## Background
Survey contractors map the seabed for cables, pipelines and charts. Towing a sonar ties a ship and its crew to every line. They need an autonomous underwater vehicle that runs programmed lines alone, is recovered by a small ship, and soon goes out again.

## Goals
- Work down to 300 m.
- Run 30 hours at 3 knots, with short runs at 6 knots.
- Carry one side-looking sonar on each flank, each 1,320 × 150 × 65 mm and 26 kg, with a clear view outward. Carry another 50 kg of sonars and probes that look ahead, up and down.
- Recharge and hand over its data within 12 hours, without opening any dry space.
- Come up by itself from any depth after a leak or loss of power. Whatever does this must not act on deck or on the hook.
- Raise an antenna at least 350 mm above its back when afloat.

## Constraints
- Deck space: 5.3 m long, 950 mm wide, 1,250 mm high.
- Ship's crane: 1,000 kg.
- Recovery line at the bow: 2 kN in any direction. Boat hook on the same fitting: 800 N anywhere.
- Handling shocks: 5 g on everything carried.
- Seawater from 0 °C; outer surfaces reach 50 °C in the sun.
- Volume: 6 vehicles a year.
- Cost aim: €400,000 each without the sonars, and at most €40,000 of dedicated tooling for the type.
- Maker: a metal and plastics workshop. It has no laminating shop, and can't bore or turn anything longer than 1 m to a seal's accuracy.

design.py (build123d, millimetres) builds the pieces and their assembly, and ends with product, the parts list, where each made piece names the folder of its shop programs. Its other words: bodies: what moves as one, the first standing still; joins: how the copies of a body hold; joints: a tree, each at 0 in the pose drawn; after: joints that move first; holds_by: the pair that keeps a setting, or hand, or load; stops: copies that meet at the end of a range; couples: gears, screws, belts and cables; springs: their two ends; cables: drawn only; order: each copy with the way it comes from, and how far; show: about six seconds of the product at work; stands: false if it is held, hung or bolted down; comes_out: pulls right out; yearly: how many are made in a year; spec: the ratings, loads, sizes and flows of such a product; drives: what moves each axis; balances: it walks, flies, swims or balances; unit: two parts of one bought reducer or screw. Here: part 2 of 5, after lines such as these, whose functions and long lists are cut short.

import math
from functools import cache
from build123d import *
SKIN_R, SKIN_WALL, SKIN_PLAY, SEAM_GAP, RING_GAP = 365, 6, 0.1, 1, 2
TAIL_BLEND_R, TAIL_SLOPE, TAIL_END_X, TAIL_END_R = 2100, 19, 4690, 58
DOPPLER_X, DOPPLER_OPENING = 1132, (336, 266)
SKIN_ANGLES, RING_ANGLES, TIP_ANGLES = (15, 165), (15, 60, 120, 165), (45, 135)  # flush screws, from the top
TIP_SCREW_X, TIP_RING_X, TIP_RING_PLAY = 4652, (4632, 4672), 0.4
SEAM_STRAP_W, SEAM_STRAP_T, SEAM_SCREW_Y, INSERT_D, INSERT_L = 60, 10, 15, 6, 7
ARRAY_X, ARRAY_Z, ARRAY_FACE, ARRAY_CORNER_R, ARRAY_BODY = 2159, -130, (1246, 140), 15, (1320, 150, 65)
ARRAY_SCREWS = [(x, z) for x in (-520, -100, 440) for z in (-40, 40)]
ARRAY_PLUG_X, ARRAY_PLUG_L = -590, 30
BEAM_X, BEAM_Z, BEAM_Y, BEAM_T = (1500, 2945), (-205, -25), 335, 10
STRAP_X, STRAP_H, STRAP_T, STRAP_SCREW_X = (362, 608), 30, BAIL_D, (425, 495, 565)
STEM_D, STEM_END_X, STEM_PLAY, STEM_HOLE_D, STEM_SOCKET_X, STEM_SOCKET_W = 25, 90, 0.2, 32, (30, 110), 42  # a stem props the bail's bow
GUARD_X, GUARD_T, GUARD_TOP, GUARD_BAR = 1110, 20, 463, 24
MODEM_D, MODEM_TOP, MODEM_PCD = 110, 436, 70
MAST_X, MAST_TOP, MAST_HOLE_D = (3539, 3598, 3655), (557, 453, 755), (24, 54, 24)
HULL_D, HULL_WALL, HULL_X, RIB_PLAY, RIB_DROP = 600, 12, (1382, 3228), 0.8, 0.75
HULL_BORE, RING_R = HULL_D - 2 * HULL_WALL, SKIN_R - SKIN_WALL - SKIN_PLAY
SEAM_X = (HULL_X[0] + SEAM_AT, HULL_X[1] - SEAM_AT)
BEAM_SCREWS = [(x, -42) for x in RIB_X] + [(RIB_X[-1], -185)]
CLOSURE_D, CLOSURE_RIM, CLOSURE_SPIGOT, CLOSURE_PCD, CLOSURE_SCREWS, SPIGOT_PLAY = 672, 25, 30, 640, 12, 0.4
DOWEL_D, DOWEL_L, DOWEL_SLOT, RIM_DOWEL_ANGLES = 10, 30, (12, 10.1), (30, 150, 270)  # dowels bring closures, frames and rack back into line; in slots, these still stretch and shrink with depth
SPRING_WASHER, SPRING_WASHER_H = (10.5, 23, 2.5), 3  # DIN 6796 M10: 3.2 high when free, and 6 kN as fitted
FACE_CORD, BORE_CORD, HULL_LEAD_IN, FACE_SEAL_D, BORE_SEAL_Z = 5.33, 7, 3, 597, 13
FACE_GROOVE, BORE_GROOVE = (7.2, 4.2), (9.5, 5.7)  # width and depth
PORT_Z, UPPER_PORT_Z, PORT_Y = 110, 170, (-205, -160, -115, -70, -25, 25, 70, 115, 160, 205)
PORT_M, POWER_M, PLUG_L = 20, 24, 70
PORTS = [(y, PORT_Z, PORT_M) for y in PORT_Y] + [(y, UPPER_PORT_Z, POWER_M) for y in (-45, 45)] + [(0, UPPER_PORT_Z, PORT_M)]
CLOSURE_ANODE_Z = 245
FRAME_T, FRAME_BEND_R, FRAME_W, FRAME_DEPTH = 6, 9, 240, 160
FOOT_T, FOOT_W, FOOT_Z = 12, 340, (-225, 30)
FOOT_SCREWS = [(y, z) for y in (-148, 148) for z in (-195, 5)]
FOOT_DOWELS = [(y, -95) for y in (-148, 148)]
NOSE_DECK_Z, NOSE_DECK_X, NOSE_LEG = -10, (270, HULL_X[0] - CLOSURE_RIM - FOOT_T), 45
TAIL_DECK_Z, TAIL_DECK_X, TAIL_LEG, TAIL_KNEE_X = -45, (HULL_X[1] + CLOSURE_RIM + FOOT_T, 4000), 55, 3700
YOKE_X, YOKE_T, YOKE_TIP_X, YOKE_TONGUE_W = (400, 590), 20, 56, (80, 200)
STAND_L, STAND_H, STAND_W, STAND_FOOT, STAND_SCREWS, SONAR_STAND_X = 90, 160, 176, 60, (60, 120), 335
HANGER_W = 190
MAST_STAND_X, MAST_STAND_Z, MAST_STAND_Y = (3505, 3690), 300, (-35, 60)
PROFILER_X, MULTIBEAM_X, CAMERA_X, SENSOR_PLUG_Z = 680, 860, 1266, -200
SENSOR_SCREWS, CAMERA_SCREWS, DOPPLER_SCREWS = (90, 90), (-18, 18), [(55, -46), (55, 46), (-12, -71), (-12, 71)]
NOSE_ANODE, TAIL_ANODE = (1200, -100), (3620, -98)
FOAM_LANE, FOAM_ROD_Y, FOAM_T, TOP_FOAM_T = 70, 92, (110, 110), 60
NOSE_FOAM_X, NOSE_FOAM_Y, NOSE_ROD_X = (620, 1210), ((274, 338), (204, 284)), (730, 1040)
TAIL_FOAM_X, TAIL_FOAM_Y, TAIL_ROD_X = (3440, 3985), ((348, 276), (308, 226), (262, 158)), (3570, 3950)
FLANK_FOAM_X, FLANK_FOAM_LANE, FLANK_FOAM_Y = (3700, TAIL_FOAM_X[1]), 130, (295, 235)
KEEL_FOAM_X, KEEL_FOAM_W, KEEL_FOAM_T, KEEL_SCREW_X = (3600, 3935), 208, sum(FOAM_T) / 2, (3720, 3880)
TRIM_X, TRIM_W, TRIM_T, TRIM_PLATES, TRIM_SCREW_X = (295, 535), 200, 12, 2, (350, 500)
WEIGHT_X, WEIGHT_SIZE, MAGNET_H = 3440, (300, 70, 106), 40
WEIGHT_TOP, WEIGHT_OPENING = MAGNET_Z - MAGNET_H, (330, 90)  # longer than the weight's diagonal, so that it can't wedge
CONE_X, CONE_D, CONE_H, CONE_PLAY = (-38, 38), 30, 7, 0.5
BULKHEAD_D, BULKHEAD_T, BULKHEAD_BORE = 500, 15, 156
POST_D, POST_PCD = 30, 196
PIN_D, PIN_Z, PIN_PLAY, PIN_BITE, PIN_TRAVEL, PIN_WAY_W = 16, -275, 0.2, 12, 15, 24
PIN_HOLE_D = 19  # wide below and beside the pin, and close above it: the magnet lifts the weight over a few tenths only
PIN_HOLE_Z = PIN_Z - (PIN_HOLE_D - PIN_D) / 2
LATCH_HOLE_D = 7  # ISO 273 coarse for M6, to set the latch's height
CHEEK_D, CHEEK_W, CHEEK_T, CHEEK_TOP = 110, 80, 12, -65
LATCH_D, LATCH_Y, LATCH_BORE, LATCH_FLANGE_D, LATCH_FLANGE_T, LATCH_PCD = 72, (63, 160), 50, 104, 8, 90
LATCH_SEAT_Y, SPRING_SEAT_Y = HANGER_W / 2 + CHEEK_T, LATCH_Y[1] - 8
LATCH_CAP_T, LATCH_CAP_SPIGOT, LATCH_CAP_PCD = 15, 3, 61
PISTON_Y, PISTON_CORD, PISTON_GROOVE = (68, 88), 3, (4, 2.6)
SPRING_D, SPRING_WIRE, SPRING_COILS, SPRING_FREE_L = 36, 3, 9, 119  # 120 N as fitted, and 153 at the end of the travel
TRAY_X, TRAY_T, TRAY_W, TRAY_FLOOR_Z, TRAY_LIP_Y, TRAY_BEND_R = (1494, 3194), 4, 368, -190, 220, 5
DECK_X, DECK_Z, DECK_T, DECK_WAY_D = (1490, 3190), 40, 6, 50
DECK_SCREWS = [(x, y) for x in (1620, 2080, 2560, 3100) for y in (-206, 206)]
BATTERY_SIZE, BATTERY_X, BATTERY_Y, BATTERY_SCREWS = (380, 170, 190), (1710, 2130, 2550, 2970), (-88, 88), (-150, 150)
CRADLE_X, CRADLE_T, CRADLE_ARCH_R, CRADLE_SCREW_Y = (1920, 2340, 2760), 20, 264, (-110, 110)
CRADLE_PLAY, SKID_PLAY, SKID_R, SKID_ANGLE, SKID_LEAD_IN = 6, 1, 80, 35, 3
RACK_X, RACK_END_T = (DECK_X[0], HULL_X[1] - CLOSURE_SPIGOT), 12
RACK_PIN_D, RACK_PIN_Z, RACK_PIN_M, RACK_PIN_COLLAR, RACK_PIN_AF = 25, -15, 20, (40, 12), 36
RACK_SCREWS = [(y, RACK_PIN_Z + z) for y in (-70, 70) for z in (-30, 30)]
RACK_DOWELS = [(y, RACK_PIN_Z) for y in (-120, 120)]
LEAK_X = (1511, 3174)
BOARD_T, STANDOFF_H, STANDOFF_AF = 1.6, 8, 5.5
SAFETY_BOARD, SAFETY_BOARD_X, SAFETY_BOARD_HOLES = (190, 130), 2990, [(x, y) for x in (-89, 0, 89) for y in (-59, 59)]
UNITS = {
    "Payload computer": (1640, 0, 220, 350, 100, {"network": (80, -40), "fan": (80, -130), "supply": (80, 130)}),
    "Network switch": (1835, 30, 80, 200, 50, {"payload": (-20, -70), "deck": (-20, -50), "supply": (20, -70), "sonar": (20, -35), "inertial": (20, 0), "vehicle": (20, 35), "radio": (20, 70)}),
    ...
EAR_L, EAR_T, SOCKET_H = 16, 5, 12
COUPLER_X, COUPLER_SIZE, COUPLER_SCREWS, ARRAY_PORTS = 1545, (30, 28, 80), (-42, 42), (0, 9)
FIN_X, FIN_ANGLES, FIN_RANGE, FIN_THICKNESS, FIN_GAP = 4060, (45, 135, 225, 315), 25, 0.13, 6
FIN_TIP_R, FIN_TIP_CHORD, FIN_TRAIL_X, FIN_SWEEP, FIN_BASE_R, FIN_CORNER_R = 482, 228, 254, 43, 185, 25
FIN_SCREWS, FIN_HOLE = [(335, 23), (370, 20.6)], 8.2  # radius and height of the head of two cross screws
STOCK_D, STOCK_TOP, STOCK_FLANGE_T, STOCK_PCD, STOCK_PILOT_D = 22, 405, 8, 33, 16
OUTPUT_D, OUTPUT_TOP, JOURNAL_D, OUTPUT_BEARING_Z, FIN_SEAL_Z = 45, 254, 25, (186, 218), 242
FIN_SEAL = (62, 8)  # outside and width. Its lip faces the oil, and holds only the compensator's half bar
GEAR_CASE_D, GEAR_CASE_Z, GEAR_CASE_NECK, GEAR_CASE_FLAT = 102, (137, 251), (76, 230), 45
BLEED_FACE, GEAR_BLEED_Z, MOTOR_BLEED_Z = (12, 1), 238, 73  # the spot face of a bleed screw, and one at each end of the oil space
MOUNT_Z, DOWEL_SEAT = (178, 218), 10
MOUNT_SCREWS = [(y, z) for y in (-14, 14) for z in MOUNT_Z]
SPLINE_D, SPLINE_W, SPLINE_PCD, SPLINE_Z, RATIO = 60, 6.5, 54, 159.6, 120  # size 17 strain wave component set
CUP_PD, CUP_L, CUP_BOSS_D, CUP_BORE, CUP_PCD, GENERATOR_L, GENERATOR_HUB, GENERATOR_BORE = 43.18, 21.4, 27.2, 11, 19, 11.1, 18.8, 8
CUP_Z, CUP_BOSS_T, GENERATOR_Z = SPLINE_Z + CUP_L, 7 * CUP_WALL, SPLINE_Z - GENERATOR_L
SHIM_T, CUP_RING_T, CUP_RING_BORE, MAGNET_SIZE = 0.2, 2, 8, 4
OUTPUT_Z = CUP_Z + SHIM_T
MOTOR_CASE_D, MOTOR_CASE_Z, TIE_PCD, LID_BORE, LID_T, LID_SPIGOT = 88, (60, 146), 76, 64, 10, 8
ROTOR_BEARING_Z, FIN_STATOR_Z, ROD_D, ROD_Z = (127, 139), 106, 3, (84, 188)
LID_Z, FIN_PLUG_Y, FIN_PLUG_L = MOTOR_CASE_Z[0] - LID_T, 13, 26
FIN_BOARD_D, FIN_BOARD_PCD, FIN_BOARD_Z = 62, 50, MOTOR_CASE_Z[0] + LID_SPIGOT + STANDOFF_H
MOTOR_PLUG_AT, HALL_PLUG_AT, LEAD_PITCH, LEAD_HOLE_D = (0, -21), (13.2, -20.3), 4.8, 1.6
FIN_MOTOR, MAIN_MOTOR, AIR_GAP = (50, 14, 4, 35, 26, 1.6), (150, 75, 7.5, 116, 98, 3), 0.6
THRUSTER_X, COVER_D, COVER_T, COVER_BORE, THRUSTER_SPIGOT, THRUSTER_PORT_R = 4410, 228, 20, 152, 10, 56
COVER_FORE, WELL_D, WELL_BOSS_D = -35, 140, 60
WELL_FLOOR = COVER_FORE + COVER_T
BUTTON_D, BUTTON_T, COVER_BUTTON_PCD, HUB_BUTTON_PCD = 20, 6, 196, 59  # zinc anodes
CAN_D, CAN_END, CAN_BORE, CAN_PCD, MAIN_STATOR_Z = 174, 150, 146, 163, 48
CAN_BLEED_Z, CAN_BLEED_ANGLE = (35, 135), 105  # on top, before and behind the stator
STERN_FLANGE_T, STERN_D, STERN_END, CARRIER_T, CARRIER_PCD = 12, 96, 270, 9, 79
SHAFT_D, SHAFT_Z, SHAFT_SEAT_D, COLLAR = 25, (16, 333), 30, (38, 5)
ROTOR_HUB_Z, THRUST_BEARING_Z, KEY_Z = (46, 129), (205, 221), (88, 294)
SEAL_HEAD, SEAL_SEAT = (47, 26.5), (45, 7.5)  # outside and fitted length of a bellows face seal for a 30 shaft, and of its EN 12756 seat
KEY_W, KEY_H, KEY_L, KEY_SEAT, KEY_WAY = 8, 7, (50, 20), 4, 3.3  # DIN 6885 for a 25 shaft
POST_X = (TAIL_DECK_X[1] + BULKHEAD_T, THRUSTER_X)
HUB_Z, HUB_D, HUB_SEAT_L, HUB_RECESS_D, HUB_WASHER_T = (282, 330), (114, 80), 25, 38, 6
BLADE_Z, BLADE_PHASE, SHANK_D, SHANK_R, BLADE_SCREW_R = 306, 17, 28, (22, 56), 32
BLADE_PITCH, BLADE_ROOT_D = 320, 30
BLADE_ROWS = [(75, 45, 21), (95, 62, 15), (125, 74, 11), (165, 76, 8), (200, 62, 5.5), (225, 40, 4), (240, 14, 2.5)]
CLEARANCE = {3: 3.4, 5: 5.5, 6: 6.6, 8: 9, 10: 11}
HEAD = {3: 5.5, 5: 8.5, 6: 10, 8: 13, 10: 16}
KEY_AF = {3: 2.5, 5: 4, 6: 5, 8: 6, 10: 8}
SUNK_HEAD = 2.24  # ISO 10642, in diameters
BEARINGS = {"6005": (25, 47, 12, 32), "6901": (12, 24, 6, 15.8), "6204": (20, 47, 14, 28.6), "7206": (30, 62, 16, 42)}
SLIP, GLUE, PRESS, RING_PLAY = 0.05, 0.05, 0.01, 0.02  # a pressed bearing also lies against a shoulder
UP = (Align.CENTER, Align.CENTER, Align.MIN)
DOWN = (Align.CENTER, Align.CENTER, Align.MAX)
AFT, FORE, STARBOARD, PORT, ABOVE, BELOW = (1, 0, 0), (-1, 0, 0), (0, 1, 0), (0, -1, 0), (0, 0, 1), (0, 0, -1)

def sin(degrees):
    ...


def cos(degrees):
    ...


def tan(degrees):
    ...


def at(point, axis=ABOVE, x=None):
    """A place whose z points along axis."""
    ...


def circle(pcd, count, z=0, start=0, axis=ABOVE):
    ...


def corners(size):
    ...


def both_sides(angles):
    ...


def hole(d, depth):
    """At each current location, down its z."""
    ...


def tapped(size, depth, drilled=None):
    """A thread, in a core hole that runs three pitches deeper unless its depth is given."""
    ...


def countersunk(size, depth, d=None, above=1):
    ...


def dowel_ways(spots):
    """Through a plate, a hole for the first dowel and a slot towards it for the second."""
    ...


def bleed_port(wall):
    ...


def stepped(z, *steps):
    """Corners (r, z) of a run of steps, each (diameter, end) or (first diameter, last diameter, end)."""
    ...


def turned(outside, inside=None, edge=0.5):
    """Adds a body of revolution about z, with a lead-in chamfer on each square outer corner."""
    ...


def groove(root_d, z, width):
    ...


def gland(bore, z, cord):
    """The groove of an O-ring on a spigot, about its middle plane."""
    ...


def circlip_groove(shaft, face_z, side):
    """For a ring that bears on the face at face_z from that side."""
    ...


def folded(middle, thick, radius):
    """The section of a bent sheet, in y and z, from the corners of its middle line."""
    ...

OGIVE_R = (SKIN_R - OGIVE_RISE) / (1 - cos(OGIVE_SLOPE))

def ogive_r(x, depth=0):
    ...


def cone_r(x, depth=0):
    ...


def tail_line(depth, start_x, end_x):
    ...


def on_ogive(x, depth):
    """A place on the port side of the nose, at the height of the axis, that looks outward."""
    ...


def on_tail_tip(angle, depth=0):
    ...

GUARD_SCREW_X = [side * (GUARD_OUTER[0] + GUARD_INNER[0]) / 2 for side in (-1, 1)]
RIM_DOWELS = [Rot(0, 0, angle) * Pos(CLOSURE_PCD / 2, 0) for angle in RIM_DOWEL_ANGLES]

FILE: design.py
def make_closure():
    """One O-ring in the face and one on the spigot; the same piece shuts both ends.

    At depth it dishes and its rim lifts 0.2. Spring washers give that way, so that a screw rises only from 6 to 10 kN."""
    with BuildPart() as closure:
        Cylinder(CLOSURE_D / 2, CLOSURE_RIM, align=DOWN)
        Cylinder(HULL_BORE / 2 - SPIGOT_PLAY, CLOSURE_SPIGOT, align=UP)
        chamfer(closure.edges().sort_by(Axis.Z)[-1], HULL_LEAD_IN)
        groove(HULL_BORE - 2 * BORE_GROOVE[1], BORE_SEAL_Z - BORE_GROOVE[0] / 2, BORE_GROOVE[0])
        with BuildSketch():
            Circle(FACE_SEAL_D / 2 + FACE_GROOVE[0])
            Circle(FACE_SEAL_D / 2, mode=Mode.SUBTRACT)  # the sea presses the ring against this wall
        extrude(amount=-FACE_GROOVE[1], mode=Mode.SUBTRACT)
        with Locations(*circle(CLOSURE_PCD, CLOSURE_SCREWS, 0, 15)):
            hole(CLEARANCE[10], CLOSURE_RIM)
        with Locations(*circle(CLOSURE_PCD, 2)):
            hole(10, CLOSURE_RIM)  # jacking threads
        with Locations(at((0, CLOSURE_D / 2, -CLOSURE_RIM / 2), STARBOARD)):
            tapped(10, 18)  # for a lifting eye
        for y, z, size in PORTS:
            with Locations(at((y, z, -CLOSURE_RIM), BELOW)):
                tapped(size, 22, CLOSURE_RIM + CLOSURE_SPIGOT)
        with Locations(at((0, CLOSURE_ANODE_Z, -CLOSURE_RIM), BELOW)):
            tapped(6, 12)
        with Locations(*[at((y, z, -CLOSURE_RIM), BELOW) for y, z in FOOT_SCREWS]):
            tapped(10, 21)
        with BuildSketch():
            with Locations(*RIM_DOWELS):
                SlotOverall(*DOWEL_SLOT)
        extrude(amount=-CLOSURE_RIM, mode=Mode.SUBTRACT)
        with Locations(*[at((y, z, -CLOSURE_RIM), BELOW) for y, z in FOOT_DOWELS], *[(y, z, CLOSURE_SPIGOT) for y, z in RACK_DOWELS]):
            hole(DOWEL_D, DOWEL_L / 2)
        with Locations(*[(y, z, CLOSURE_SPIGOT) for y, z in RACK_SCREWS]):
            tapped(10, 21)
        with Locations((0, RACK_PIN_Z, CLOSURE_SPIGOT)):
            tapped(RACK_PIN_M, 22)
    return closure.part


def make_array_beam():
    with BuildPart() as beam:
        with BuildSketch():
            with Locations((BEAM_X[0], BEAM_Z[0])):
                RectangleRounded(BEAM_X[1] - BEAM_X[0], BEAM_Z[1] - BEAM_Z[0], 10, align=(Align.MIN, Align.MIN))
            with Locations((ARRAY_X + ARRAY_PLUG_X, ARRAY_Z)):
                Circle(15, mode=Mode.SUBTRACT)
        extrude(amount=BEAM_T / 2, both=True)
        with Locations(*BEAM_SCREWS, *[(ARRAY_X + x, ARRAY_Z + z) for x, z in ARRAY_SCREWS]):
            Hole(CLEARANCE[8] / 2)
    return beam.part


# ---------------------------------------------------------------- Battery tray and rack

TRAY_SECTION = [(side * y, z) for side in (-1, 1) for y, z in [(TRAY_LIP_Y, DECK_Z - TRAY_T / 2), ((TRAY_W - TRAY_T) / 2, DECK_Z - TRAY_T / 2), ((TRAY_W - TRAY_T) / 2, TRAY_FLOOR_Z - TRAY_T / 2)][::-side]]
TRAY_BOTTOM_Z = TRAY_FLOOR_Z - TRAY_T
BATTERY_HOLES = [(x + dx, y) for x in BATTERY_X for y in BATTERY_Y for dx in BATTERY_SCREWS]
CRADLE_HOLES = [(x, y) for x in CRADLE_X for y in CRADLE_SCREW_Y]
COUPLER_HOLES = [(COUPLER_X + x, PORT_Y[k]) for k in ARRAY_PORTS for x in COUPLER_SCREWS]


def make_battery_tray():
    section = folded(TRAY_SECTION, TRAY_T, TRAY_BEND_R)
    with BuildPart() as tray:
        extrude(Pos(TRAY_X[0], 0, 0) * section, TRAY_X[1] - TRAY_X[0], dir=AFT)
        for holes, z, d in ((BATTERY_HOLES, TRAY_FLOOR_Z, CLEARANCE[8]), (CRADLE_HOLES + [(x, 0) for x in LEAK_X], TRAY_FLOOR_Z, CLEARANCE[5]), (DECK_SCREWS + COUPLER_HOLES, DECK_Z, CLEARANCE[6])):
            with Locations(*[(x, y, z) for x, y in holes]):
                hole(d, TRAY_T)
    return tray.part


def make_cradle():
    """A ring on whose two skids the rack slides in. The closures then lift it clear, so neither a bore that is out of round nor warmth can bind it."""
    with BuildPart() as cradle:
        with BuildSketch(mode=Mode.PRIVATE) as window:
            Circle(CRADLE_ARCH_R)
            with Locations((0, DECK_Z - 5 * TRAY_T)):
                Rectangle(HULL_D, HULL_D, align=(Align.CENTER, Align.MAX), mode=Mode.SUBTRACT)
            with Locations((0, TRAY_BOTTOM_Z)):
                Rectangle(TRAY_W + 2, -TRAY_BOTTOM_Z + DECK_Z, align=(Align.CENTER, Align.MIN))
            fillet(window.vertices().filter_by(lambda v: v.Y < DECK_Z), 7)
        with BuildSketch() as outline:
            Circle(HULL_BORE / 2 - CRADLE_PLAY)
            with Locations(*[Rot(0, 0, a) * Pos(0, SKID_R + SKID_PLAY - HULL_BORE / 2) for a in both_sides([SKID_ANGLE])]):
                Circle(SKID_R)
            fillet(outline.vertices().filter_by(lambda v: v.Y < -SKID_R), 20)
        extrude(amount=CRADLE_T / 2, both=True)
        chamfer(cradle.faces().filter_by(Plane.XY).edges(), SKID_LEAD_IN)
        extrude(window.sketch, CRADLE_T, both=True, mode=Mode.SUBTRACT)
        with Locations(*[at((y, TRAY_BOTTOM_Z, 0), STARBOARD) for y in CRADLE_SCREW_Y]):
            hole(3.7, 26)  # pilots of the tapping screws
    return cradle.part


def ear_holes(name):
    """Wide units take four screws and narrow ones two, all clear of the sockets and of the tray's lips."""
    x, y, length, width, *_ = UNITS[name]
    reach = 0.4 * width
    return [(x + side * (length + EAR_L) / 2, y + across) for side in (-1, 1) for across in ((-reach, reach) if width > 150 else (-math.copysign(reach, y) * (side > 0),))]


UNIT_HOLES = [spot for name in UNITS for spot in ear_holes(name)] + COUPLER_HOLES
BOARD_POSTS = [(SAFETY_BOARD_X + x, y) for x, y in SAFETY_BOARD_HOLES]
DECK_WAYS = [(BATTERY_X[2], y) for y in BATTERY_Y]


def make_rack_deck():
    with BuildPart() as deck:
        with BuildSketch():
            with Locations((DECK_X[0], 0)):
                RectangleRounded(DECK_X[1] - DECK_X[0], 2 * TRAY_LIP_Y, 10, align=(Align.MIN, Align.CENTER))
            with Locations(*DECK_WAYS):
                Circle(DECK_WAY_D / 2, mode=Mode.SUBTRACT)
        extrude(amount=DECK_T)
        for holes, size in ((DECK_SCREWS, 6), (UNIT_HOLES, 5), (BOARD_POSTS, 3)):
            with Locations(*holes):
                Hole(size / 2)
    return deck.part


def make_rack_end():
    """Welded into each end of the tray. The aft one is dowelled and bolted to its closure; the fore one rides on the other closure's pin."""
    with BuildPart() as end:
        with BuildSketch():
            with Locations((0, TRAY_FLOOR_Z)):
                RectangleRounded(TRAY_W - 2 * TRAY_T, DECK_Z - 1 - TRAY_FLOOR_Z, TRAY_BEND_R + 1, align=(Align.CENTER, Align.MIN))
            with Locations((0, -125)):
                RectangleRounded(260, 70, 25, mode=Mode.SUBTRACT)
        extrude(amount=RACK_END_T)
        with Locations((0, RACK_PIN_Z)):
            Hole(RACK_PIN_D / 2)
        with Locations(*RACK_SCREWS):
            Hole(CLEARANCE[10] / 2)
        dowel_ways(RACK_DOWELS)
    return end.part


RACK_PIN_THREAD = (-20, -3)


def rack_pin_blank():
    reach, d = RACK_X[0] - HULL_X[0] - CLOSURE_SPIGOT, RACK_PIN_D - 0.1
    with BuildPart() as blank:
        turned(stepped(RACK_PIN_THREAD[0], (RACK_PIN_M, 0), RACK_PIN_COLLAR, (32, reach - 8), (d, reach + RACK_END_T + 2), (d, d - 10, reach + RACK_END_T + 12)), edge=1)
        groove(RACK_PIN_M - 2.5, RACK_PIN_THREAD[1], 3)  # thread relief
    return blank.part


def make_rack_pin():
    """Holds the rack's fore end up, down and sideways, with 135 MPa at 5 g. It slides by the 3.5 that the closures draw together at depth."""
    blank = rack_pin_blank()
    with BuildPart() as pin:
        add(blank)
        Box(RACK_PIN_COLLAR[0], RACK_PIN_AF, HULL_D, mode=Mode.INTERSECT)
    return pin.part


def make_safety_board():
    with BuildPart() as board:
        with BuildSketch():
            Rectangle(*SAFETY_BOARD)
            with Locations(*SAFETY_BOARD_HOLES):
                Circle(1.6, mode=Mode.SUBTRACT)
        extrude(amount=BOARD_T)
    return board.part


# ---------------------------------------------------------------- Nose and tail frames

def channel_section(deck_z, width=FRAME_W, depth=FRAME_DEPTH):
    y, z = (width - FRAME_T) / 2, deck_z - FRAME_T / 2
    return [(-y, deck_z - depth), (-y, z), (y, z), (y, deck_z - depth)]


def channel(deck_z, hem):
    """An upturned channel whose legs end on the line hem, given as (x, depth)."""
    section = folded(channel_section(deck_z), FRAME_T, FRAME_BEND_R)
    with BuildPart() as frame:
        extrude(Pos(hem[0][0], 0, 0) * section, hem[-1][0] - hem[0][0], dir=AFT)
        with BuildSketch(Plane.XZ):
            Polygon(*[(x, deck_z - depth) for x, depth in hem], (hem[-1][0], deck_z + 1), (hem[0][0], deck_z + 1), align=None)
        extrude(amount=FRAME_W, both=True, mode=Mode.INTERSECT)
    return frame.part


NOSE_HEM = [(NOSE_DECK_X[0], NOSE_LEG), (NOSE_DECK_X[1], FRAME_DEPTH)]
TAIL_HEM = [(TAIL_DECK_X[0], FRAME_DEPTH), (TAIL_KNEE_X, TAIL_LEG + 25), (TAIL_KNEE_X + 100, TAIL_LEG), (TAIL_DECK_X[1], TAIL_LEG)]
SENSOR_HOLES = [(x + dx, y) for x in (PROFILER_X, MULTIBEAM_X) for dx, y in corners(SENSOR_SCREWS)] + [(DOPPLER_X + dx, y) for dx, y in DOPPLER_SCREWS] + [(CAMERA_X, y) for y in CAMERA_SCREWS]
MODEM_HOLES = [Pos(GUARD_X, 0) * p for p in circle(MODEM_PCD, 4, NOSE_DECK_Z - FRAME_T, 45, BELOW)]


def anode_seats(spot):
    return [at((spot[0], side * FRAME_W / 2, spot[1]), (0, side, 0)) for side in (-1, 1)]


def make_nose_frame():
    blank = channel(NOSE_DECK_Z, NOSE_HEM)
    with BuildPart() as frame:
        add(blank)
        with Locations(*[(x, y, NOSE_DECK_Z) for x, y in SENSOR_HOLES]):
            countersunk(6, FRAME_T)
        with Locations(*MODEM_HOLES):
            hole(CLEARANCE[6], FRAME_T)
        with Locations(*[(GUARD_X + x, 0, NOSE_DECK_Z) for x in GUARD_SCREW_X]):
            hole(CLEARANCE[8], FRAME_T)
        with Locations(*[(x, side * FOAM_ROD_Y, NOSE_DECK_Z) for x in NOSE_ROD_X for side in (-1, 1)], *[(x, 0, NOSE_DECK_Z) for x in TRIM_SCREW_X]):
            hole(CLEARANCE[10], FRAME_T)
        with Locations(*anode_seats(NOSE_ANODE)):
            hole(6, FRAME_T)
    return frame.part


def make_tail_frame():
    blank = channel(TAIL_DECK_Z, TAIL_HEM)
    with BuildPart() as frame:
        add(blank)
        with Locations(*[(x, side * FOAM_ROD_Y, TAIL_DECK_Z) for x in TAIL_ROD_X for side in (-1, 1)], *[(x, 0, TAIL_DECK_Z) for x in KEEL_SCREW_X]):
            hole(CLEARANCE[10], FRAME_T)
        with Locations(*anode_seats(TAIL_ANODE)):
            hole(6, FRAME_T)
    return frame.part


def make_frame_foot():
    with BuildPart() as foot:
        with BuildSketch():
            with Locations((0, FOOT_Z[0])):
                RectangleRounded(FOOT_W, FOOT_Z[1] - FOOT_Z[0], 20, align=(Align.CENTER, Align.MIN))
            with Locations((0, -135)):
                RectangleRounded(170, 110, 25, mode=Mode.SUBTRACT)
        extrude(amount=FOOT_T)
        with Locations(*FOOT_SCREWS):
            Hole(CLEARANCE[10] / 2)
        dowel_ways(FOOT_DOWELS)
    return foot.part


def make_yoke():
    """Takes the bail's loads into the nose frame: from its straps at the sides, and from its stem at the tip of the tongue."""
    depth = SKIN_WALL + 0.35
    tongue = [(YOKE_TIP_X, YOKE_TONGUE_W[0] / 2), (NOSE_DECK_X[0], YOKE_TONGUE_W[1] / 2), (YOKE_X[0], YOKE_TONGUE_W[1] / 2)]
    with BuildPart() as yoke:
        with BuildSketch():
            with BuildLine():
                for side in (-1, 1):
                    RadiusArc(*[(x, side * ogive_r(x, depth)) for x in YOKE_X], side * (OGIVE_R - depth))
                for x in YOKE_X:
                    Line((x, -ogive_r(x, depth)), (x, ogive_r(x, depth)))
            make_face()
            Polygon(*[(x, -y) for x, y in tongue], *tongue[::-1], align=None)
            with Locations((STEM_SOCKET_X[1], 0)):
                Rectangle(STEM_SOCKET_X[1], STEM_SOCKET_W, align=(Align.MAX, Align.CENTER), mode=Mode.SUBTRACT)
            with Locations((TRIM_SCREW_X[0], 0)):
                Circle(25, mode=Mode.SUBTRACT)  # round the trim plates' nut
            with Locations((sum(YOKE_X) / 2, 0)):
                RectangleRounded(110, 360, 30, mode=Mode.SUBTRACT)
        extrude(amount=YOKE_T / 2, both=True)
        with Locations(*[Rot(turn, 0, 0) * on_ogive(x, depth) for x in STRAP_SCREW_X for turn in (0, 180)]):
            tapped(8, 21)
    return yoke.part


def make_stem_socket():
    length = STEM_SOCKET_X[1] - STEM_SOCKET_X[0]
    with BuildPart() as block:
        Box(STEM_SOCKET_W, STEM_SOCKET_W, length, align=DOWN)
        CounterSinkHole(STEM_D / 2, STEM_D / 2 + 1, counter_sink_angle=90)
    return block.part


def c_section(y0, y1, foot, z0, z1):
    y, t = y1 - FRAME_T / 2, FRAME_T / 2
    return [(y1 - foot, z0 + t), (y, z0 + t), (y, z1 - t), (y0, z1 - t)]


STAND_SECTION = c_section(-75, STAND_W - 75, STAND_FOOT, YOKE_T, STAND_H)
HANGER_SECTION = channel_section(STAND_H, HANGER_W, STAND_H)
MAST_STAND_SECTION = c_section(*MAST_STAND_Y, STAND_FOOT, TAIL_DECK_Z, MAST_STAND_Z)


def bracket(middle):
    section = folded(middle, FRAME_T, FRAME_BEND_R)
    with BuildPart() as stand:
        extrude(section, STAND_L / 2, both=True)
        with Locations(*[(x, y, STAND_H) for x, y in corners(STAND_SCREWS)]):
            hole(6, FRAME_T)
    return stand.part


def make_sonar_stand():
    return bracket(STAND_SECTION)


def make_magnet_hanger():
    """Drawn upside down; both legs are welded under the tail frame."""
    return bracket(HANGER_SECTION)


def make_mast_stand():
    section = folded(MAST_STAND_SECTION, FRAME_T, FRAME_BEND_R)
    with BuildPart() as stand:
        extrude(Pos(MAST_STAND_X[0], 0, 0) * section, MAST_STAND_X[1] - MAST_STAND_X[0], dir=AFT)
        with Locations(*[(x, 0, MAST_STAND_Z) for x in MAST_X]):
            hole(16.5, FRAME_T)
    return stand.part


def make_fin_bulkhead():
    """Carries the four actuators and the thruster's posts."""
    with BuildPart() as bulkhead:
        with BuildSketch():
            Circle(BULKHEAD_D / 2)
            Circle(BULKHEAD_BORE / 2, mode=Mode.SUBTRACT)
            with PolarLocations(185, 4):
                Circle(40, mode=Mode.SUBTRACT)
        extrude(amount=BULKHEAD_T)
        with Locations(*circle(POST_PCD, 4)):
            Hole(CLEARANCE[10] / 2)
        with Locations(*[Rot(0, 0, a) * Pos(y, z) for a in FIN_ANGLES for y, z in MOUNT_SCREWS]):
            Hole(CLEARANCE[6] / 2)
        with Locations(*[Rot(0, 0, a) * Pos(0, z, BULKHEAD_T) for a in FIN_ANGLES for z in MOUNT_Z]):
            hole(6.2, DOWEL_SEAT - 1)  # blind, so that the dowels are captive
    return bulkhead.part


def make_thruster_post():
    length = POST_X[1] - POST_X[0]
    with BuildPart() as post:
        Cylinder(POST_D / 2, length, align=UP)
        with Locations((0, 0, length), at((0, 0, 0), BELOW)):
            tapped(10, 23)
    return post.part


def foam_slab(x, y, thick, rods, lane=FOAM_LANE):
    """Buoyancy, high up for roll stability; turned over it fits the other side."""
    with BuildPart() as slab:
        with BuildSketch() as plan:
            Polygon((x[0], lane), (x[1], lane), (x[1], y[1]), (x[0], y[0]), align=None)
            fillet(plan.vertices(), 15)
        extrude(amount=thick / 2, both=True)
        for rod in rods:
            with Locations((rod, FOAM_ROD_Y)):
                Hole(12 / 2)
    return slab.part


def make_lower_nose_foam():
    return foam_slab(NOSE_FOAM_X, NOSE_FOAM_Y[0], FOAM_T[0], NOSE_ROD_X)


def make_upper_nose_foam():
    return foam_slab(NOSE_FOAM_X, NOSE_FOAM_Y[1], FOAM_T[1], NOSE_ROD_X)


def make_lower_tail_foam():
    return foam_slab(TAIL_FOAM_X, TAIL_FOAM_Y[0], FOAM_T[0], TAIL_ROD_X)


def make_upper_tail_foam():
    return foam_slab(TAIL_FOAM_X, TAIL_FOAM_Y[1], FOAM_T[1], TAIL_ROD_X)


def make_top_tail_foam():
    return foam_slab(TAIL_FOAM_X, TAIL_FOAM_Y[2], TOP_FOAM_T, TAIL_ROD_X)


def make_flank_foam():
    """Bonded under the lower tail foam, beside the frame and behind its anode"""
    return foam_slab(FLANK_FOAM_X, FLANK_FOAM_Y, FOAM_T[0], (), FLANK_FOAM_LANE)


def underslung(x, width, thick, screws, hole_d):
    """A slab that hangs under a frame on two screws."""
    with BuildPart() as slab:
        with BuildSketch():
            with Locations((x[0], 0)):
                RectangleRounded(x[1] - x[0], width, 15, align=(Align.MIN, Align.CENTER))
        extrude(amount=thick / 2, both=True)
        with Locations(*[(screw, 0) for screw in screws]):
            Hole(hole_d / 2)
    return slab.part


def make_keel_foam():
    return underslung(KEEL_FOAM_X, KEEL_FOAM_W, KEEL_FOAM_T, KEEL_SCREW_X, 12)


def make_trim_plate():
    return underslung(TRIM_X, TRIM_W, TRIM_T, TRIM_SCREW_X, CLEARANCE[10])


LATCH_SCREWS, CAP_SCREWS = circle(LATCH_PCD, 4, LATCH_SEAT_Y + LATCH_FLANGE_T, 45), circle(LATCH_CAP_PCD, 3, LATCH_Y[0] - LATCH_CAP_T, 30, BELOW)
PISTON_SEAL_Y = sum(PISTON_Y) / 2


def make_pin_cheek():
    """Welded along the starboard leg of the magnet's hanger, it carries the latch; z = 0 is its inner face, and y points up."""
    with BuildPart() as cheek:
        with BuildSketch():
            Circle(CHEEK_D / 2)
            Rectangle(CHEEK_W, CHEEK_TOP - PIN_Z, align=(Align.CENTER, Align.MIN))
            Circle((LATCH_D + 1) / 2, mode=Mode.SUBTRACT)
        extrude(amount=CHEEK_T)
        with Locations(*[(screw.position.X, screw.position.Y) for screw in LATCH_SCREWS]):
            Hole(6 / 2)
    return cheek.part


def make_latch_body():
    """Air is shut in behind the piston. To load a weight, an M6 screw is put through the plug's hole and draws the pin back.

    Before its screws are tightened it is slid on the cheek until a weight that lies on the pin hangs 0.3 under the magnet."""
    flange = LATCH_SEAT_Y + LATCH_FLANGE_T
    with BuildPart() as body:
        turned(stepped(LATCH_Y[0], (LATCH_D, LATCH_SEAT_Y), (LATCH_FLANGE_D, flange), (SPRING_D + 18, LATCH_Y[1])),
               stepped(LATCH_Y[0], (LATCH_BORE, PISTON_Y[1] + PIN_TRAVEL), (SPRING_D + 6, SPRING_SEAT_Y), (8, LATCH_Y[1])), 0)
        chamfer(body.faces().sort_by(Axis.Z)[0].edges(), 1)
        with Locations(*LATCH_SCREWS):
            hole(LATCH_HOLE_D, LATCH_FLANGE_T)
        with Locations(*[screw * Pos(0, 0, -LATCH_CAP_T) for screw in CAP_SCREWS]):
            tapped(5, 12)
    return body.part


def make_latch_cap():
    """Guides the pin and stops it; six holes let the sea in to the piston, and drain it."""
    start, end = LATCH_Y[0] - LATCH_CAP_T, LATCH_Y[0] + LATCH_CAP_SPIGOT
    with BuildPart() as cap:
        turned(stepped(start, (LATCH_D, LATCH_Y[0]), (LATCH_BORE - SLIP, end)), stepped(start, (PIN_D, end)))
        with Locations(*CAP_SCREWS):
            hole(CLEARANCE[5], LATCH_CAP_T)
        with Locations(*circle(LATCH_BORE - 11, 6, end, 30)):
            Hole(6 / 2)
    return cap.part


def make_deck_pin():
    """A pin on a piston. In air and afloat its spring holds it in the drop weight, whatever the magnet does.

    The sea pushes it back with 20 N for each metre: it is clear of the weight from 13 m down, and home again at 4 m as the vehicle rises."""
    tip, d, end = -PIN_BITE / 2, PIN_D - PIN_PLAY, PISTON_Y[1] + 22
    with BuildPart() as pin:
        turned(stepped(tip, (d - 4, d, tip + 2), (d, LATCH_Y[0] + LATCH_CAP_SPIGOT), (PIN_D + 8, PISTON_Y[0]), (LATCH_BORE - 2 * SLIP, PISTON_Y[1]), (SPRING_D - 2 * SPRING_WIRE - 2, end)))
        groove(LATCH_BORE - 2 * PISTON_GROOVE[1], PISTON_SEAL_Y - PISTON_GROOVE[0] / 2, PISTON_GROOVE[0])
        with Locations((0, 0, end)):
            tapped(6, 20)
    return pin.part


def make_latch_spring():
    return ring(SPRING_D - 2 * SPRING_WIRE, SPRING_D, SPRING_SEAT_Y - PISTON_Y[1])


def make_locating_cone():
    """It centres the weight under the magnet, and is too blunt to hold it at any tilt."""
    with BuildPart() as cone:
        Cone(CONE_D / 2, CONE_D / 2 - CONE_H, CONE_H, align=UP)
        with Locations((0, 0, CONE_H)):
            countersunk(5, CONE_H)
    return cone.part


PIN_WAY_DEPTH = WEIGHT_TOP - PIN_Z + PIN_WAY_W / 2

def pin_way():
    """A slot, open to the top and to starboard, in which the drawn pin's tip is free of the weight."""
    with BuildSketch(mode=Mode.PRIVATE) as way:
        with Locations((0, PIN_BITE / 2)):
            RectangleRounded(PIN_WAY_W, WEIGHT_SIZE[1] / 2 + 4, 6.5, align=(Align.CENTER, Align.MIN))
    return way.sketch


def make_drop_weight():
    """Dived, it falls whenever the magnet has no current. Near the surface and out of the water it lies on the deck pin, which reaches across its middle."""
    with BuildPart() as weight:
        Box(*WEIGHT_SIZE, align=DOWN)
        with Locations(*[(x, 0) for x in CONE_X]):
            hole(CONE_D - 2 * CONE_H + 2 * CONE_PLAY, CONE_H + 2)
            Cone(CONE_D / 2 - CONE_H + CONE_PLAY, CONE_D / 2 + CONE_PLAY, CONE_H, align=DOWN, mode=Mode.SUBTRACT)
        with Locations(at((0, 0, PIN_HOLE_Z - WEIGHT_TOP), STARBOARD)):
            Hole(PIN_HOLE_D / 2)
        extrude(pin_way(), PIN_WAY_DEPTH, dir=BELOW, mode=Mode.SUBTRACT)
        with Locations(at((0, 0, -WEIGHT_SIZE[2]), BELOW)):
            tapped(10, 20)  # for the handle that lifts it into place
    return weight.part


# ---------------------------------------------------------------- Fin and its actuator

def fin_chord(r):
    return FIN_TIP_CHORD + (FIN_TIP_R - r) * tan(FIN_SWEEP)


def fin_section(r):
    """NACA four-digit section, with a trailing edge left 1% thick."""
    chord = fin_chord(r)
    spots = [(1 - cos(9 * k)) for k in range(11)]
    side = [(FIN_TRAIL_X - chord * (1 - s), 5 * FIN_THICKNESS * chord * (0.2969 * s**0.5 - 0.126 * s - 0.3516 * s**2 + 0.2843 * s**3 - 0.096 * s**4)) for s in spots]
    with BuildSketch(Plane.XY.offset(r)) as section:
        with BuildLine():
            Spline(*side[::-1], *[(x, -y) for x, y in side[1:]])
            Line(side[-1], (side[-1][0], -side[-1][1]))
        make_face()
    return section.sketch


def fin_plan():
    """The fin's outline: its root follows the tail cone, and its tip is rounded."""
    with BuildSketch() as hull:
        with BuildLine():
            add(Pos(-FIN_X, 0) * tail_line(-FIN_GAP, SEAM_X[1], TAIL_END_X))
            Polyline((SEAM_X[1] - FIN_X, SKIN_R + FIN_GAP), (SEAM_X[1] - FIN_X, 0), (TAIL_END_X - FIN_X, 0), (TAIL_END_X - FIN_X, cone_r(TAIL_END_X, -FIN_GAP)))
        make_face()
    with BuildSketch() as plan:
        Polygon((FIN_TRAIL_X - fin_chord(FIN_BASE_R), FIN_BASE_R), (FIN_TRAIL_X - 1, FIN_BASE_R), (FIN_TRAIL_X - 1, FIN_TIP_R - 1), (FIN_TRAIL_X - fin_chord(FIN_TIP_R - 1), FIN_TIP_R - 1), align=None)
        fillet(plan.vertices().group_by(Axis.Y)[-1], FIN_CORNER_R)
        add(hull.sketch, mode=Mode.SUBTRACT)
    return Plane.XZ * plan.sketch


def make_fin():
    sections, plan = [fin_section(r) for r in (FIN_BASE_R, FIN_TIP_R)], fin_plan()
    with BuildPart() as fin:
        loft(sections, ruled=True)
        extrude(plan, FIN_TIP_CHORD, both=True, mode=Mode.INTERSECT)
        with Locations(at((0, 0, FIN_BASE_R), BELOW)):
            hole(STOCK_D, STOCK_TOP + 3 - FIN_BASE_R)
        with Locations(*[at((0, y, r), STARBOARD) for r, y in FIN_SCREWS]):
            countersunk(8, 60, FIN_HOLE, above=2)
    return fin.part


STOCK_Z = OUTPUT_TOP + STOCK_FLANGE_T


def make_fin_stock():
    with BuildPart() as stock:
        turned(stepped(OUTPUT_TOP - 4, (STOCK_PILOT_D - SLIP, OUTPUT_TOP), (OUTPUT_D, STOCK_Z), (STOCK_D - SLIP, STOCK_TOP)))
        with Locations(*circle(STOCK_PCD, 4, STOCK_Z, 45)):
            hole(CLEARANCE[5], STOCK_FLANGE_T)
        with Locations(*circle(STOCK_PCD, 1, OUTPUT_TOP, 0, BELOW)):
            hole(5.1, 4.5)
        with Locations(*[at((0, STOCK_D / 2, r), STARBOARD) for r, _ in FIN_SCREWS]):
            hole(8, STOCK_D + 1)
    return stock.part


def make_output_shaft():
    top = OUTPUT_BEARING_Z[1] + BEARINGS["6005"][2]
    with BuildPart() as shaft:
        turned(stepped(CUP_Z - 3, (CUP_BORE - SLIP, OUTPUT_Z), (JOURNAL_D + PRESS, top), (31, top + 2), (OUTPUT_D, OUTPUT_TOP)),
               stepped(CUP_Z - 3, (0, OUTPUT_TOP - 6), (STOCK_PILOT_D, OUTPUT_TOP)))
        circlip_groove(JOURNAL_D, OUTPUT_BEARING_Z[0], -1)
        with Locations(*circle(STOCK_PCD, 4, OUTPUT_TOP, 45)):
            tapped(5, 14)
        with Locations(*circle(STOCK_PCD, 1, OUTPUT_TOP)):
            hole(5, DOWEL_SEAT)
        with Locations(*circle(CUP_PCD, 6, OUTPUT_Z, 0, BELOW)):
            tapped(3, 8)
        with Locations(at((0, 0, CUP_Z - 3), BELOW)):
            hole(ROD_D + 0.1, ROD_Z[1] - CUP_Z + 3)
    return shaft.part


def bearing_spacer(name, heights):
    """Between the inner rings of a pair. The outer rings slip into their case with retaining compound, so no pressing force passes through the balls."""
    bore, _, width, shoulder = BEARINGS[name]
    return ring(bore + 0.1, math.ceil(shoulder) - 1, heights[1] - heights[0] - width, 0.3)


def make_output_spacer():
    return bearing_spacer("6005", OUTPUT_BEARING_Z)


def make_rotor_spacer():
    return bearing_spacer("6901", ROTOR_BEARING_Z)


def cup_washer(bore, thick):
    with BuildPart() as washer:
        Cylinder(CUP_BOSS_D / 2, thick, align=UP)
        Hole(bore / 2)
        with PolarLocations(CUP_PCD / 2, 6):
            Hole(CLEARANCE[3] / 2)
    return washer.part


def make_cup_ring():
    """Spreads the clamp of six screws over the flexspline's boss. On the friction shim they hold 90 N m."""
    return cup_washer(CUP_RING_BORE, CUP_RING_T)


GEAR_BLEED, MOTOR_BLEED = at((GEAR_CASE_NECK[0] / 2, 0, GEAR_BLEED_Z), AFT), at((MOTOR_CASE_D / 2, 0, MOTOR_BLEED_Z), AFT)
GEAR_BLEED_WALL, MOTOR_BLEED_WALL = (GEAR_CASE_NECK[0] - FIN_SEAL[0] + 6) / 2, (MOTOR_CASE_D - LID_BORE) / 2


def make_gear_case():
    _, seat, width, _ = BEARINGS["6005"]
    low, high = OUTPUT_BEARING_Z
    with BuildPart() as case:
        turned(stepped(GEAR_CASE_Z[0], (GEAR_CASE_D, GEAR_CASE_NECK[1]), (GEAR_CASE_NECK[0], GEAR_CASE_Z[1])),
               stepped(GEAR_CASE_Z[0], (SPLINE_D, SPLINE_Z), (seat + 1, low - 1), (seat + RING_PLAY, low + width), (seat - 5, high), (seat + RING_PLAY, high + width + 4), (FIN_SEAL[0] - 6, FIN_SEAL_Z), (FIN_SEAL[0], GEAR_CASE_Z[1])), 1)
        with Locations((-GEAR_CASE_FLAT, 0, 0)):
            Box(GEAR_CASE_D, GEAR_CASE_D, GEAR_CASE_Z[1], align=(Align.MAX, Align.CENTER, Align.MIN), mode=Mode.SUBTRACT)
        with Locations(*[at((-GEAR_CASE_FLAT, y, z), FORE) for y, z in MOUNT_SCREWS]):
            tapped(6, 12)
        with Locations(*[at((-GEAR_CASE_FLAT, 0, z), FORE) for z in MOUNT_Z]):
            hole(6, DOWEL_SEAT)
        with Locations(*circle(SPLINE_PCD, 12, SPLINE_Z, 0, BELOW)):
            tapped(3, 7)
        with Locations(*circle(TIE_PCD, 4, GEAR_CASE_Z[0], 45, BELOW)):
            tapped(5, 17)
        with Locations(GEAR_BLEED):
            bleed_port(GEAR_BLEED_WALL)
    return case.part


CASE_SEAL_Z, LID_SEAL_Z = (GEAR_CASE_Z[0] + MOTOR_CASE_Z[1]) / 2, MOTOR_CASE_Z[0] + LID_SPIGOT / 2


def make_motor_case():
    outside, stack, *_ = FIN_MOTOR
    _, seat, width, _ = BEARINGS["6901"]
    low, high = ROTOR_BEARING_Z
    with BuildPart() as case:
        turned(stepped(MOTOR_CASE_Z[0], (MOTOR_CASE_D, GEAR_CASE_Z[0]), (SPLINE_D - SLIP, MOTOR_CASE_Z[1])),
               stepped(MOTOR_CASE_Z[0], (LID_BORE, FIN_STATOR_Z - 2), (outside + GLUE, FIN_STATOR_Z + stack), (outside - 1.6, low - 1), (seat + RING_PLAY, low + width), (seat - 3, high), (seat + RING_PLAY, MOTOR_CASE_Z[1])))
        gland(SPLINE_D, CASE_SEAL_Z, 2)
        with Locations(*circle(TIE_PCD, 4, GEAR_CASE_Z[0], 45)):
            hole(CLEARANCE[6], GEAR_CASE_Z[0] - MOTOR_CASE_Z[0])
        with Locations(*circle(38, 2, MOTOR_CASE_Z[1])):
            hole(4.5, MOTOR_CASE_Z[1] - low + 1)  # oil ways
        with Locations(MOTOR_BLEED):
            bleed_port(MOTOR_BLEED_WALL)
    return case.part


def make_actuator_lid():
    top = MOTOR_CASE_Z[0] + LID_SPIGOT
    with BuildPart() as lid:
        turned(stepped(LID_Z, (MOTOR_CASE_D, MOTOR_CASE_Z[0]), (LID_BORE - SLIP, top)))
        gland(LID_BORE, LID_SEAL_Z, 2)
        with Locations(*circle(TIE_PCD, 4, MOTOR_CASE_Z[0], 45)):
            hole(CLEARANCE[5], LID_T)
        with Locations(*circle(FIN_BOARD_PCD, 3, top)):
            tapped(3, 7)
        for y, size in ((FIN_PLUG_Y, 12), (-FIN_PLUG_Y, 8)):
            with Locations((0, y, top)):
                hole(size, top - LID_Z)
    return lid.part


def make_rotor_shaft():
    _, stack, _, _, bore, _ = FIN_MOTOR
    low, high = FIN_STATOR_Z - 2, FIN_STATOR_Z + stack + 2
    with BuildPart() as shaft:
        turned(stepped(low, (bore - GLUE, high), (30, high + 2), (15, ROTOR_BEARING_Z[0]), (12 + PRESS, GENERATOR_Z), (GENERATOR_BORE - 0.02, SPLINE_Z + 2.5)),
               stepped(low, (16, high - 4), (5, SPLINE_Z + 2.5)), 0.3)
        circlip_groove(GENERATOR_BORE, SPLINE_Z, 1)
        circlip_groove(12, ROTOR_BEARING_Z[1] + BEARINGS["6901"][2], 1)
    return shaft.part


def make_encoder_rod():
    """Carries the stock's angle down through the hollow rotor shaft to the board."""
    with BuildPart() as rod:
        Cylinder(ROD_D / 2, ROD_Z[1] - ROD_Z[0], align=UP)
    return rod.part


def make_fin_board():
    with BuildPart() as board:
        with BuildSketch():
            Circle(FIN_BOARD_D / 2)
            with Locations(*circle(FIN_BOARD_PCD, 3)):
                Circle(1.6, mode=Mode.SUBTRACT)
            with Locations((0, FIN_PLUG_Y)), GridLocations(LEAD_PITCH, 0, 4, 1):
                Circle(LEAD_HOLE_D / 2, mode=Mode.SUBTRACT)
        extrude(amount=BOARD_T)
    return board.part


# ---------------------------------------------------------------- Thruster and propeller

COVER_SEAL_Z, STERN_SEAL_Z, CARRIER_SEAL_Z = COVER_T + THRUSTER_SPIGOT / 2, CAN_END - THRUSTER_SPIGOT / 2, STERN_END - 6
THRUST_END = THRUST_BEARING_Z[1] + BEARINGS["7206"][2]
SEAL_HEAD_Z = THRUST_END + COLLAR[1]
SEAL_SEAT_Z = SEAL_HEAD_Z + SEAL_HEAD[1]
THRUSTER_PORTS = [(0, THRUSTER_PORT_R), (THRUSTER_PORT_R, 0)]
COVER_BUTTONS, HUB_BUTTONS = circle(COVER_BUTTON_PCD, 2, 0, 45, BELOW), circle(HUB_BUTTON_PCD, 2, HUB_Z[1], 90)
CAN_BLEEDS, CAN_BLEED_WALL = [Rot(0, 0, CAN_BLEED_ANGLE) * at((CAN_D / 2, 0, z), AFT) for z in CAN_BLEED_Z], (CAN_D - CAN_BORE) / 2


def cover_blank():
    top = COVER_T + THRUSTER_SPIGOT
    with BuildPart() as blank:
        turned(stepped(COVER_FORE, (COVER_BORE, 0), (COVER_D, COVER_T), (COVER_BORE - SLIP, top)), stepped(COVER_FORE, (0, SHAFT_Z[0] - 1), (BEARINGS["6204"][1], top)), 1)
        gland(COVER_BORE, COVER_SEAL_Z, 3)
    return blank.part


def make_thruster_cover():
    """The motor's leads are plugged in while it stands off the can, and their slack coils in the well round the bearing."""
    blank = cover_blank()
    with BuildPart() as cover:
        add(blank)
        with BuildSketch(Plane.XY.offset(WELL_FLOOR)):
            Circle(WELL_D / 2)
            Circle(WELL_BOSS_D / 2, mode=Mode.SUBTRACT)
        extrude(amount=CAN_END, mode=Mode.SUBTRACT)
        with Locations(*circle(POST_PCD, 4, COVER_T)):
            hole(CLEARANCE[10], COVER_T)
        with Locations(*circle(CAN_PCD, 6, COVER_T, 15)):
            hole(CLEARANCE[5], COVER_T)
        for port, size in zip(THRUSTER_PORTS, (POWER_M, PORT_M)):
            with Locations(port):
                Hole(size / 2)
        with Locations(at((0, 0, COVER_FORE), BELOW)):
            tapped(16, 15, SHAFT_Z[0] - COVER_FORE)
        with Locations(*COVER_BUTTONS):
            tapped(5, 12)
    return cover.part


def make_thruster_can():
    outside, stack, *_ = MAIN_MOTOR
    with BuildPart() as can:
        turned(stepped(COVER_T, (CAN_D, CAN_END)), stepped(COVER_T, (COVER_BORE, MAIN_STATOR_Z - 8), (outside + GLUE, MAIN_STATOR_Z + stack), (CAN_BORE, CAN_END)), 1)
        with Locations(*circle(CAN_PCD, 6, COVER_T, 15, BELOW), *circle(CAN_PCD, 6, CAN_END, 15)):
            tapped(5, 15)
        with Locations(*CAN_BLEEDS):
            bleed_port(CAN_BLEED_WALL)
    return can.part


def make_stern_tube():
    seat = BEARINGS["7206"][1]
    start, flange = CAN_END - THRUSTER_SPIGOT, CAN_END + STERN_FLANGE_T
    with BuildPart() as tube:
        turned(stepped(start, (CAN_BORE - SLIP, CAN_END), (CAN_D, flange), (STERN_D, STERN_END)), stepped(start, (seat - 6, THRUST_BEARING_Z[0]), (seat, STERN_END)), 1)
        gland(CAN_BORE, STERN_SEAL_Z, 3)
        with Locations(*circle(CAN_PCD, 6, flange, 15)):
            hole(CLEARANCE[5], STERN_FLANGE_T)
        with Locations(*circle(CARRIER_PCD, 4, STERN_END)):
            tapped(5, 13)
    return tube.part


def make_tip_ring():
    """Carries the tips of the tail shells, and slides on the stern tube as they grow and shrink."""
    depth = SKIN_WALL + SKIN_PLAY
    start, end = (x - THRUSTER_X for x in TIP_RING_X)
    fore_d, aft_d = (2 * cone_r(x, depth) for x in TIP_RING_X)
    with BuildPart() as tip:
        turned(stepped(start - 8, (fore_d, start), (fore_d, aft_d, end)), stepped(start - 8, (STERN_D + TIP_RING_PLAY, end)))
        with Locations(*[at((THRUSTER_X, 0, 0), AFT).inverse() * on_tail_tip(a, depth) for a in both_sides(TIP_ANGLES)]):
            hole(6, 22)
    return tip.part


def make_seal_carrier():
    """Holds the face seal's seat, which has oil on one side and sea on the other, and clamps the outer rings of the thrust bearings."""
    seat, end = BEARINGS["7206"][1], STERN_END + CARRIER_T
    with BuildPart() as carrier:
        turned(stepped(THRUST_END, (seat - SLIP, STERN_END), (STERN_D, end)), stepped(THRUST_END, (seat - 10, SEAL_SEAT_Z), (SEAL_SEAT[0], SEAL_SEAT_Z + SEAL_SEAT[1]), (SHAFT_SEAT_D + 6, end)))
        gland(seat, CARRIER_SEAL_Z, 2)
        with Locations(*circle(CARRIER_PCD, 4, end)):
            countersunk(5, CARRIER_T)
    return carrier.part


LOCK_NUT_T, HUB_SEAT_END = 9, HUB_Z[0] + HUB_SEAT_L
LOCK_THREAD_Z, NUT_THREAD_Z = (THRUST_BEARING_Z[0] - 10, THRUST_BEARING_Z[0] + 3), (HUB_SEAT_END + 2, SHAFT_Z[1])


def make_propeller_shaft():
    journal, _, width, _ = BEARINGS["6204"]
    with BuildPart() as shaft:
        turned(stepped(SHAFT_Z[0], (journal + PRESS, SHAFT_Z[0] + width), (SHAFT_D - 0.02, ROTOR_HUB_Z[1]), (28, LOCK_THREAD_Z[0]), (SHAFT_SEAT_D, LOCK_THREAD_Z[1]),
                       (SHAFT_SEAT_D, SHAFT_SEAT_D + PRESS, LOCK_THREAD_Z[1] + 1), (SHAFT_SEAT_D + PRESS, THRUST_END), (COLLAR[0], SEAL_HEAD_Z),
                       (SHAFT_SEAT_D, HUB_Z[0]), (SHAFT_D - 0.02, HUB_SEAT_END - 1), (16, SHAFT_Z[1])))
        circlip_groove(SHAFT_D, ROTOR_HUB_Z[0], -1)
        groove(13, HUB_SEAT_END - 1, 3)  # thread relief
        for z, length in zip(KEY_Z, KEY_L):
            with BuildSketch(Plane((0, SHAFT_D / 2 - KEY_SEAT, z), ABOVE, STARBOARD)):
                SlotOverall(length, KEY_W)
            extrude(amount=KEY_H, mode=Mode.SUBTRACT)
    return shaft.part


def keyway(z):
    with Locations((0, 0, z[0])):
        Box(KEY_W, SHAFT_D / 2 + KEY_WAY, z[1] - z[0], align=(Align.CENTER, Align.MIN, Align.MIN), mode=Mode.SUBTRACT)


def make_rotor_hub():
    _, stack, _, _, bore, _ = MAIN_MOTOR
    with BuildPart() as hub:
        turned(stepped(ROTOR_HUB_Z[0], (bore - GLUE, MAIN_STATOR_Z + stack + 2), (bore + 8, ROTOR_HUB_Z[1])), stepped(ROTOR_HUB_Z[0], (SHAFT_D, ROTOR_HUB_Z[1])))
        keyway(ROTOR_HUB_Z)
        with Locations(*circle(64, 6, ROTOR_HUB_Z[1])):
            Hole(18 / 2)  # oil ways
    return hub.part


def make_propeller_hub():
    with BuildPart() as hub:
        turned(stepped(HUB_Z[0], (HUB_D[0], HUB_Z[0] + 2), (*HUB_D, HUB_Z[1])), stepped(HUB_Z[0], (SHAFT_D, HUB_SEAT_END), (HUB_RECESS_D, HUB_Z[1])))
        keyway((HUB_Z[0], HUB_SEAT_END))
        with Locations(*[at((side * HUB_D[0] / 2, 0, BLADE_Z), (side, 0, 0)) for side in (-1, 1)]):
            hole(SHANK_D, HUB_D[0] / 2 - SHANK_R[0])
        with Locations(*circle(2 * BLADE_SCREW_R, 2, HUB_Z[1])):
            countersunk(6, HUB_Z[1] - BLADE_Z)
        with Locations(*HUB_BUTTONS):
            tapped(5, 12)
    return hub.part


def make_propeller_washer():
    with BuildPart() as washer:
        Cylinder(HUB_RECESS_D / 2 - 1, HUB_WASHER_T, align=UP)
        Hole(17 / 2)
    return washer.part


def blade_section(r, chord, thick, round_root=False):
    """An aerofoil at the pitch angle, with its flatter face aft; at the root a circle."""
    points = []
    for k in range(12):
        along, across = cos(30 * k), sin(30 * k)
        shape = across if round_root else across * (0.9 + 0.25 * along) + 0.35 * across**2
        points.append((-thick / 2 * shape, -chord / 2 * along))
    with BuildSketch(Plane.XY.offset(r).rotated((0, 0, -math.degrees(math.atan(BLADE_PITCH / (2 * math.pi * r)))))) as section:
        with BuildLine():
            Spline(*points, periodic=True)
        make_face()
    return section.sketch


def make_blade():
    """The span runs along z and x points aft. A countersunk screw sets its pitch and draws its shank against the socket's wall"""
    sections = [blade_section(SHANK_R[1], BLADE_ROOT_D, BLADE_ROOT_D, True), *(blade_section(*row) for row in BLADE_ROWS)]
    with BuildPart() as blade:
        loft(sections)
        with Locations((0, 0, SHANK_R[0])):
            Cylinder((SHANK_D - SLIP) / 2, SHANK_R[1] - SHANK_R[0], align=UP)
        chamfer(blade.edges().sort_by(Axis.Z)[0], 1)
        with Locations(at((SHANK_D / 2, 0, BLADE_SCREW_R), AFT)):
            tapped(6, 18)
    return blade.part


# ---------------------------------------------------------------- Bought parts

def hexagon(across, z, height, mode=Mode.ADD):
    with BuildSketch(Plane.XY.offset(z)) as flats:
        RegularPolygon(across / 2, 6, major_radius=False)
    extrude(flats.sketch, height, mode=mode)


@cache
def cap_screw(size, length):
    with BuildPart() as screw:
        turned(stepped(-length, (size, 0), (HEAD[size], size)), edge=0.1 * size)
        hexagon(KEY_AF[size], size, -0.55 * size, Mode.SUBTRACT)
    return screw.part


@cache
def sunk_screw(size, length):
    with BuildPart() as screw:
        turned(stepped(-length, (size, -(SUNK_HEAD - 1) * size / 2), (size, SUNK_HEAD * size, 0)))
        hexagon(KEY_AF[size] - 1, 0, -0.44 * size, Mode.SUBTRACT)
    return screw.part


def button_screw(size, length, head_d, head_h):
    with BuildPart() as screw:
        turned(stepped(-length, (size, 0), (head_d, 0.15 * head_h), (head_d, 0.8 * head_d, 0.62 * head_h), (0.8 * head_d, 0.4 * head_d, head_h)), edge=0)
        hexagon(0.6 * size, head_h, -0.6 * head_h, Mode.SUBTRACT)
    return screw.part


def ring(bore, outside, width, edge=0):
    """Washers, sleeves, pins and magnets."""
    with BuildPart() as part:
        turned(stepped(0, (outside, width)), stepped(0, (bore, width)), edge)
    return part.part


def make_insert():
    with BuildPart() as insert:
        Cylinder(INSERT_D / 2, INSERT_L, align=DOWN)
        Hole(5 / 2)
    return insert.part


def make_spring_washer():
    bore, outside, thick = SPRING_WASHER
    with BuildPart() as washer:
        with BuildSketch(Plane.XZ):
            Polygon((outside / 2, 0), (outside / 2, thick), (bore / 2, SPRING_WASHER_H), (bore / 2, SPRING_WASHER_H - thick), align=None)
        revolve(axis=Axis.Z)
    return washer.part


def stud(size, length):
    with BuildPart() as part:
        turned(stepped(-length, (size, 0)), edge=0.1 * size)
    return part.part


def set_screw():
    with BuildPart() as screw:
        add(stud(3, 5))
        hexagon(1.5, 0, -2, Mode.SUBTRACT)
    return screw.part


def nut(size, across, height, collar=0):
    with BuildPart() as part:
        hexagon(across, 0, height)
        if collar:
            Cylinder(0.45 * across, height + collar, align=UP)
        Hole(size / 2)
    return part.part


def make_lock_nut():
    with BuildPart() as part:
        turned(stepped(0, (38, 45, 2), (45, LOCK_NUT_T)), stepped(0, (SHAFT_SEAT_D, LOCK_NUT_T)))
        with PolarLocations(45 / 2, 4):
            Box(4, 5, 2 * LOCK_NUT_T, mode=Mode.SUBTRACT)
    return part.part
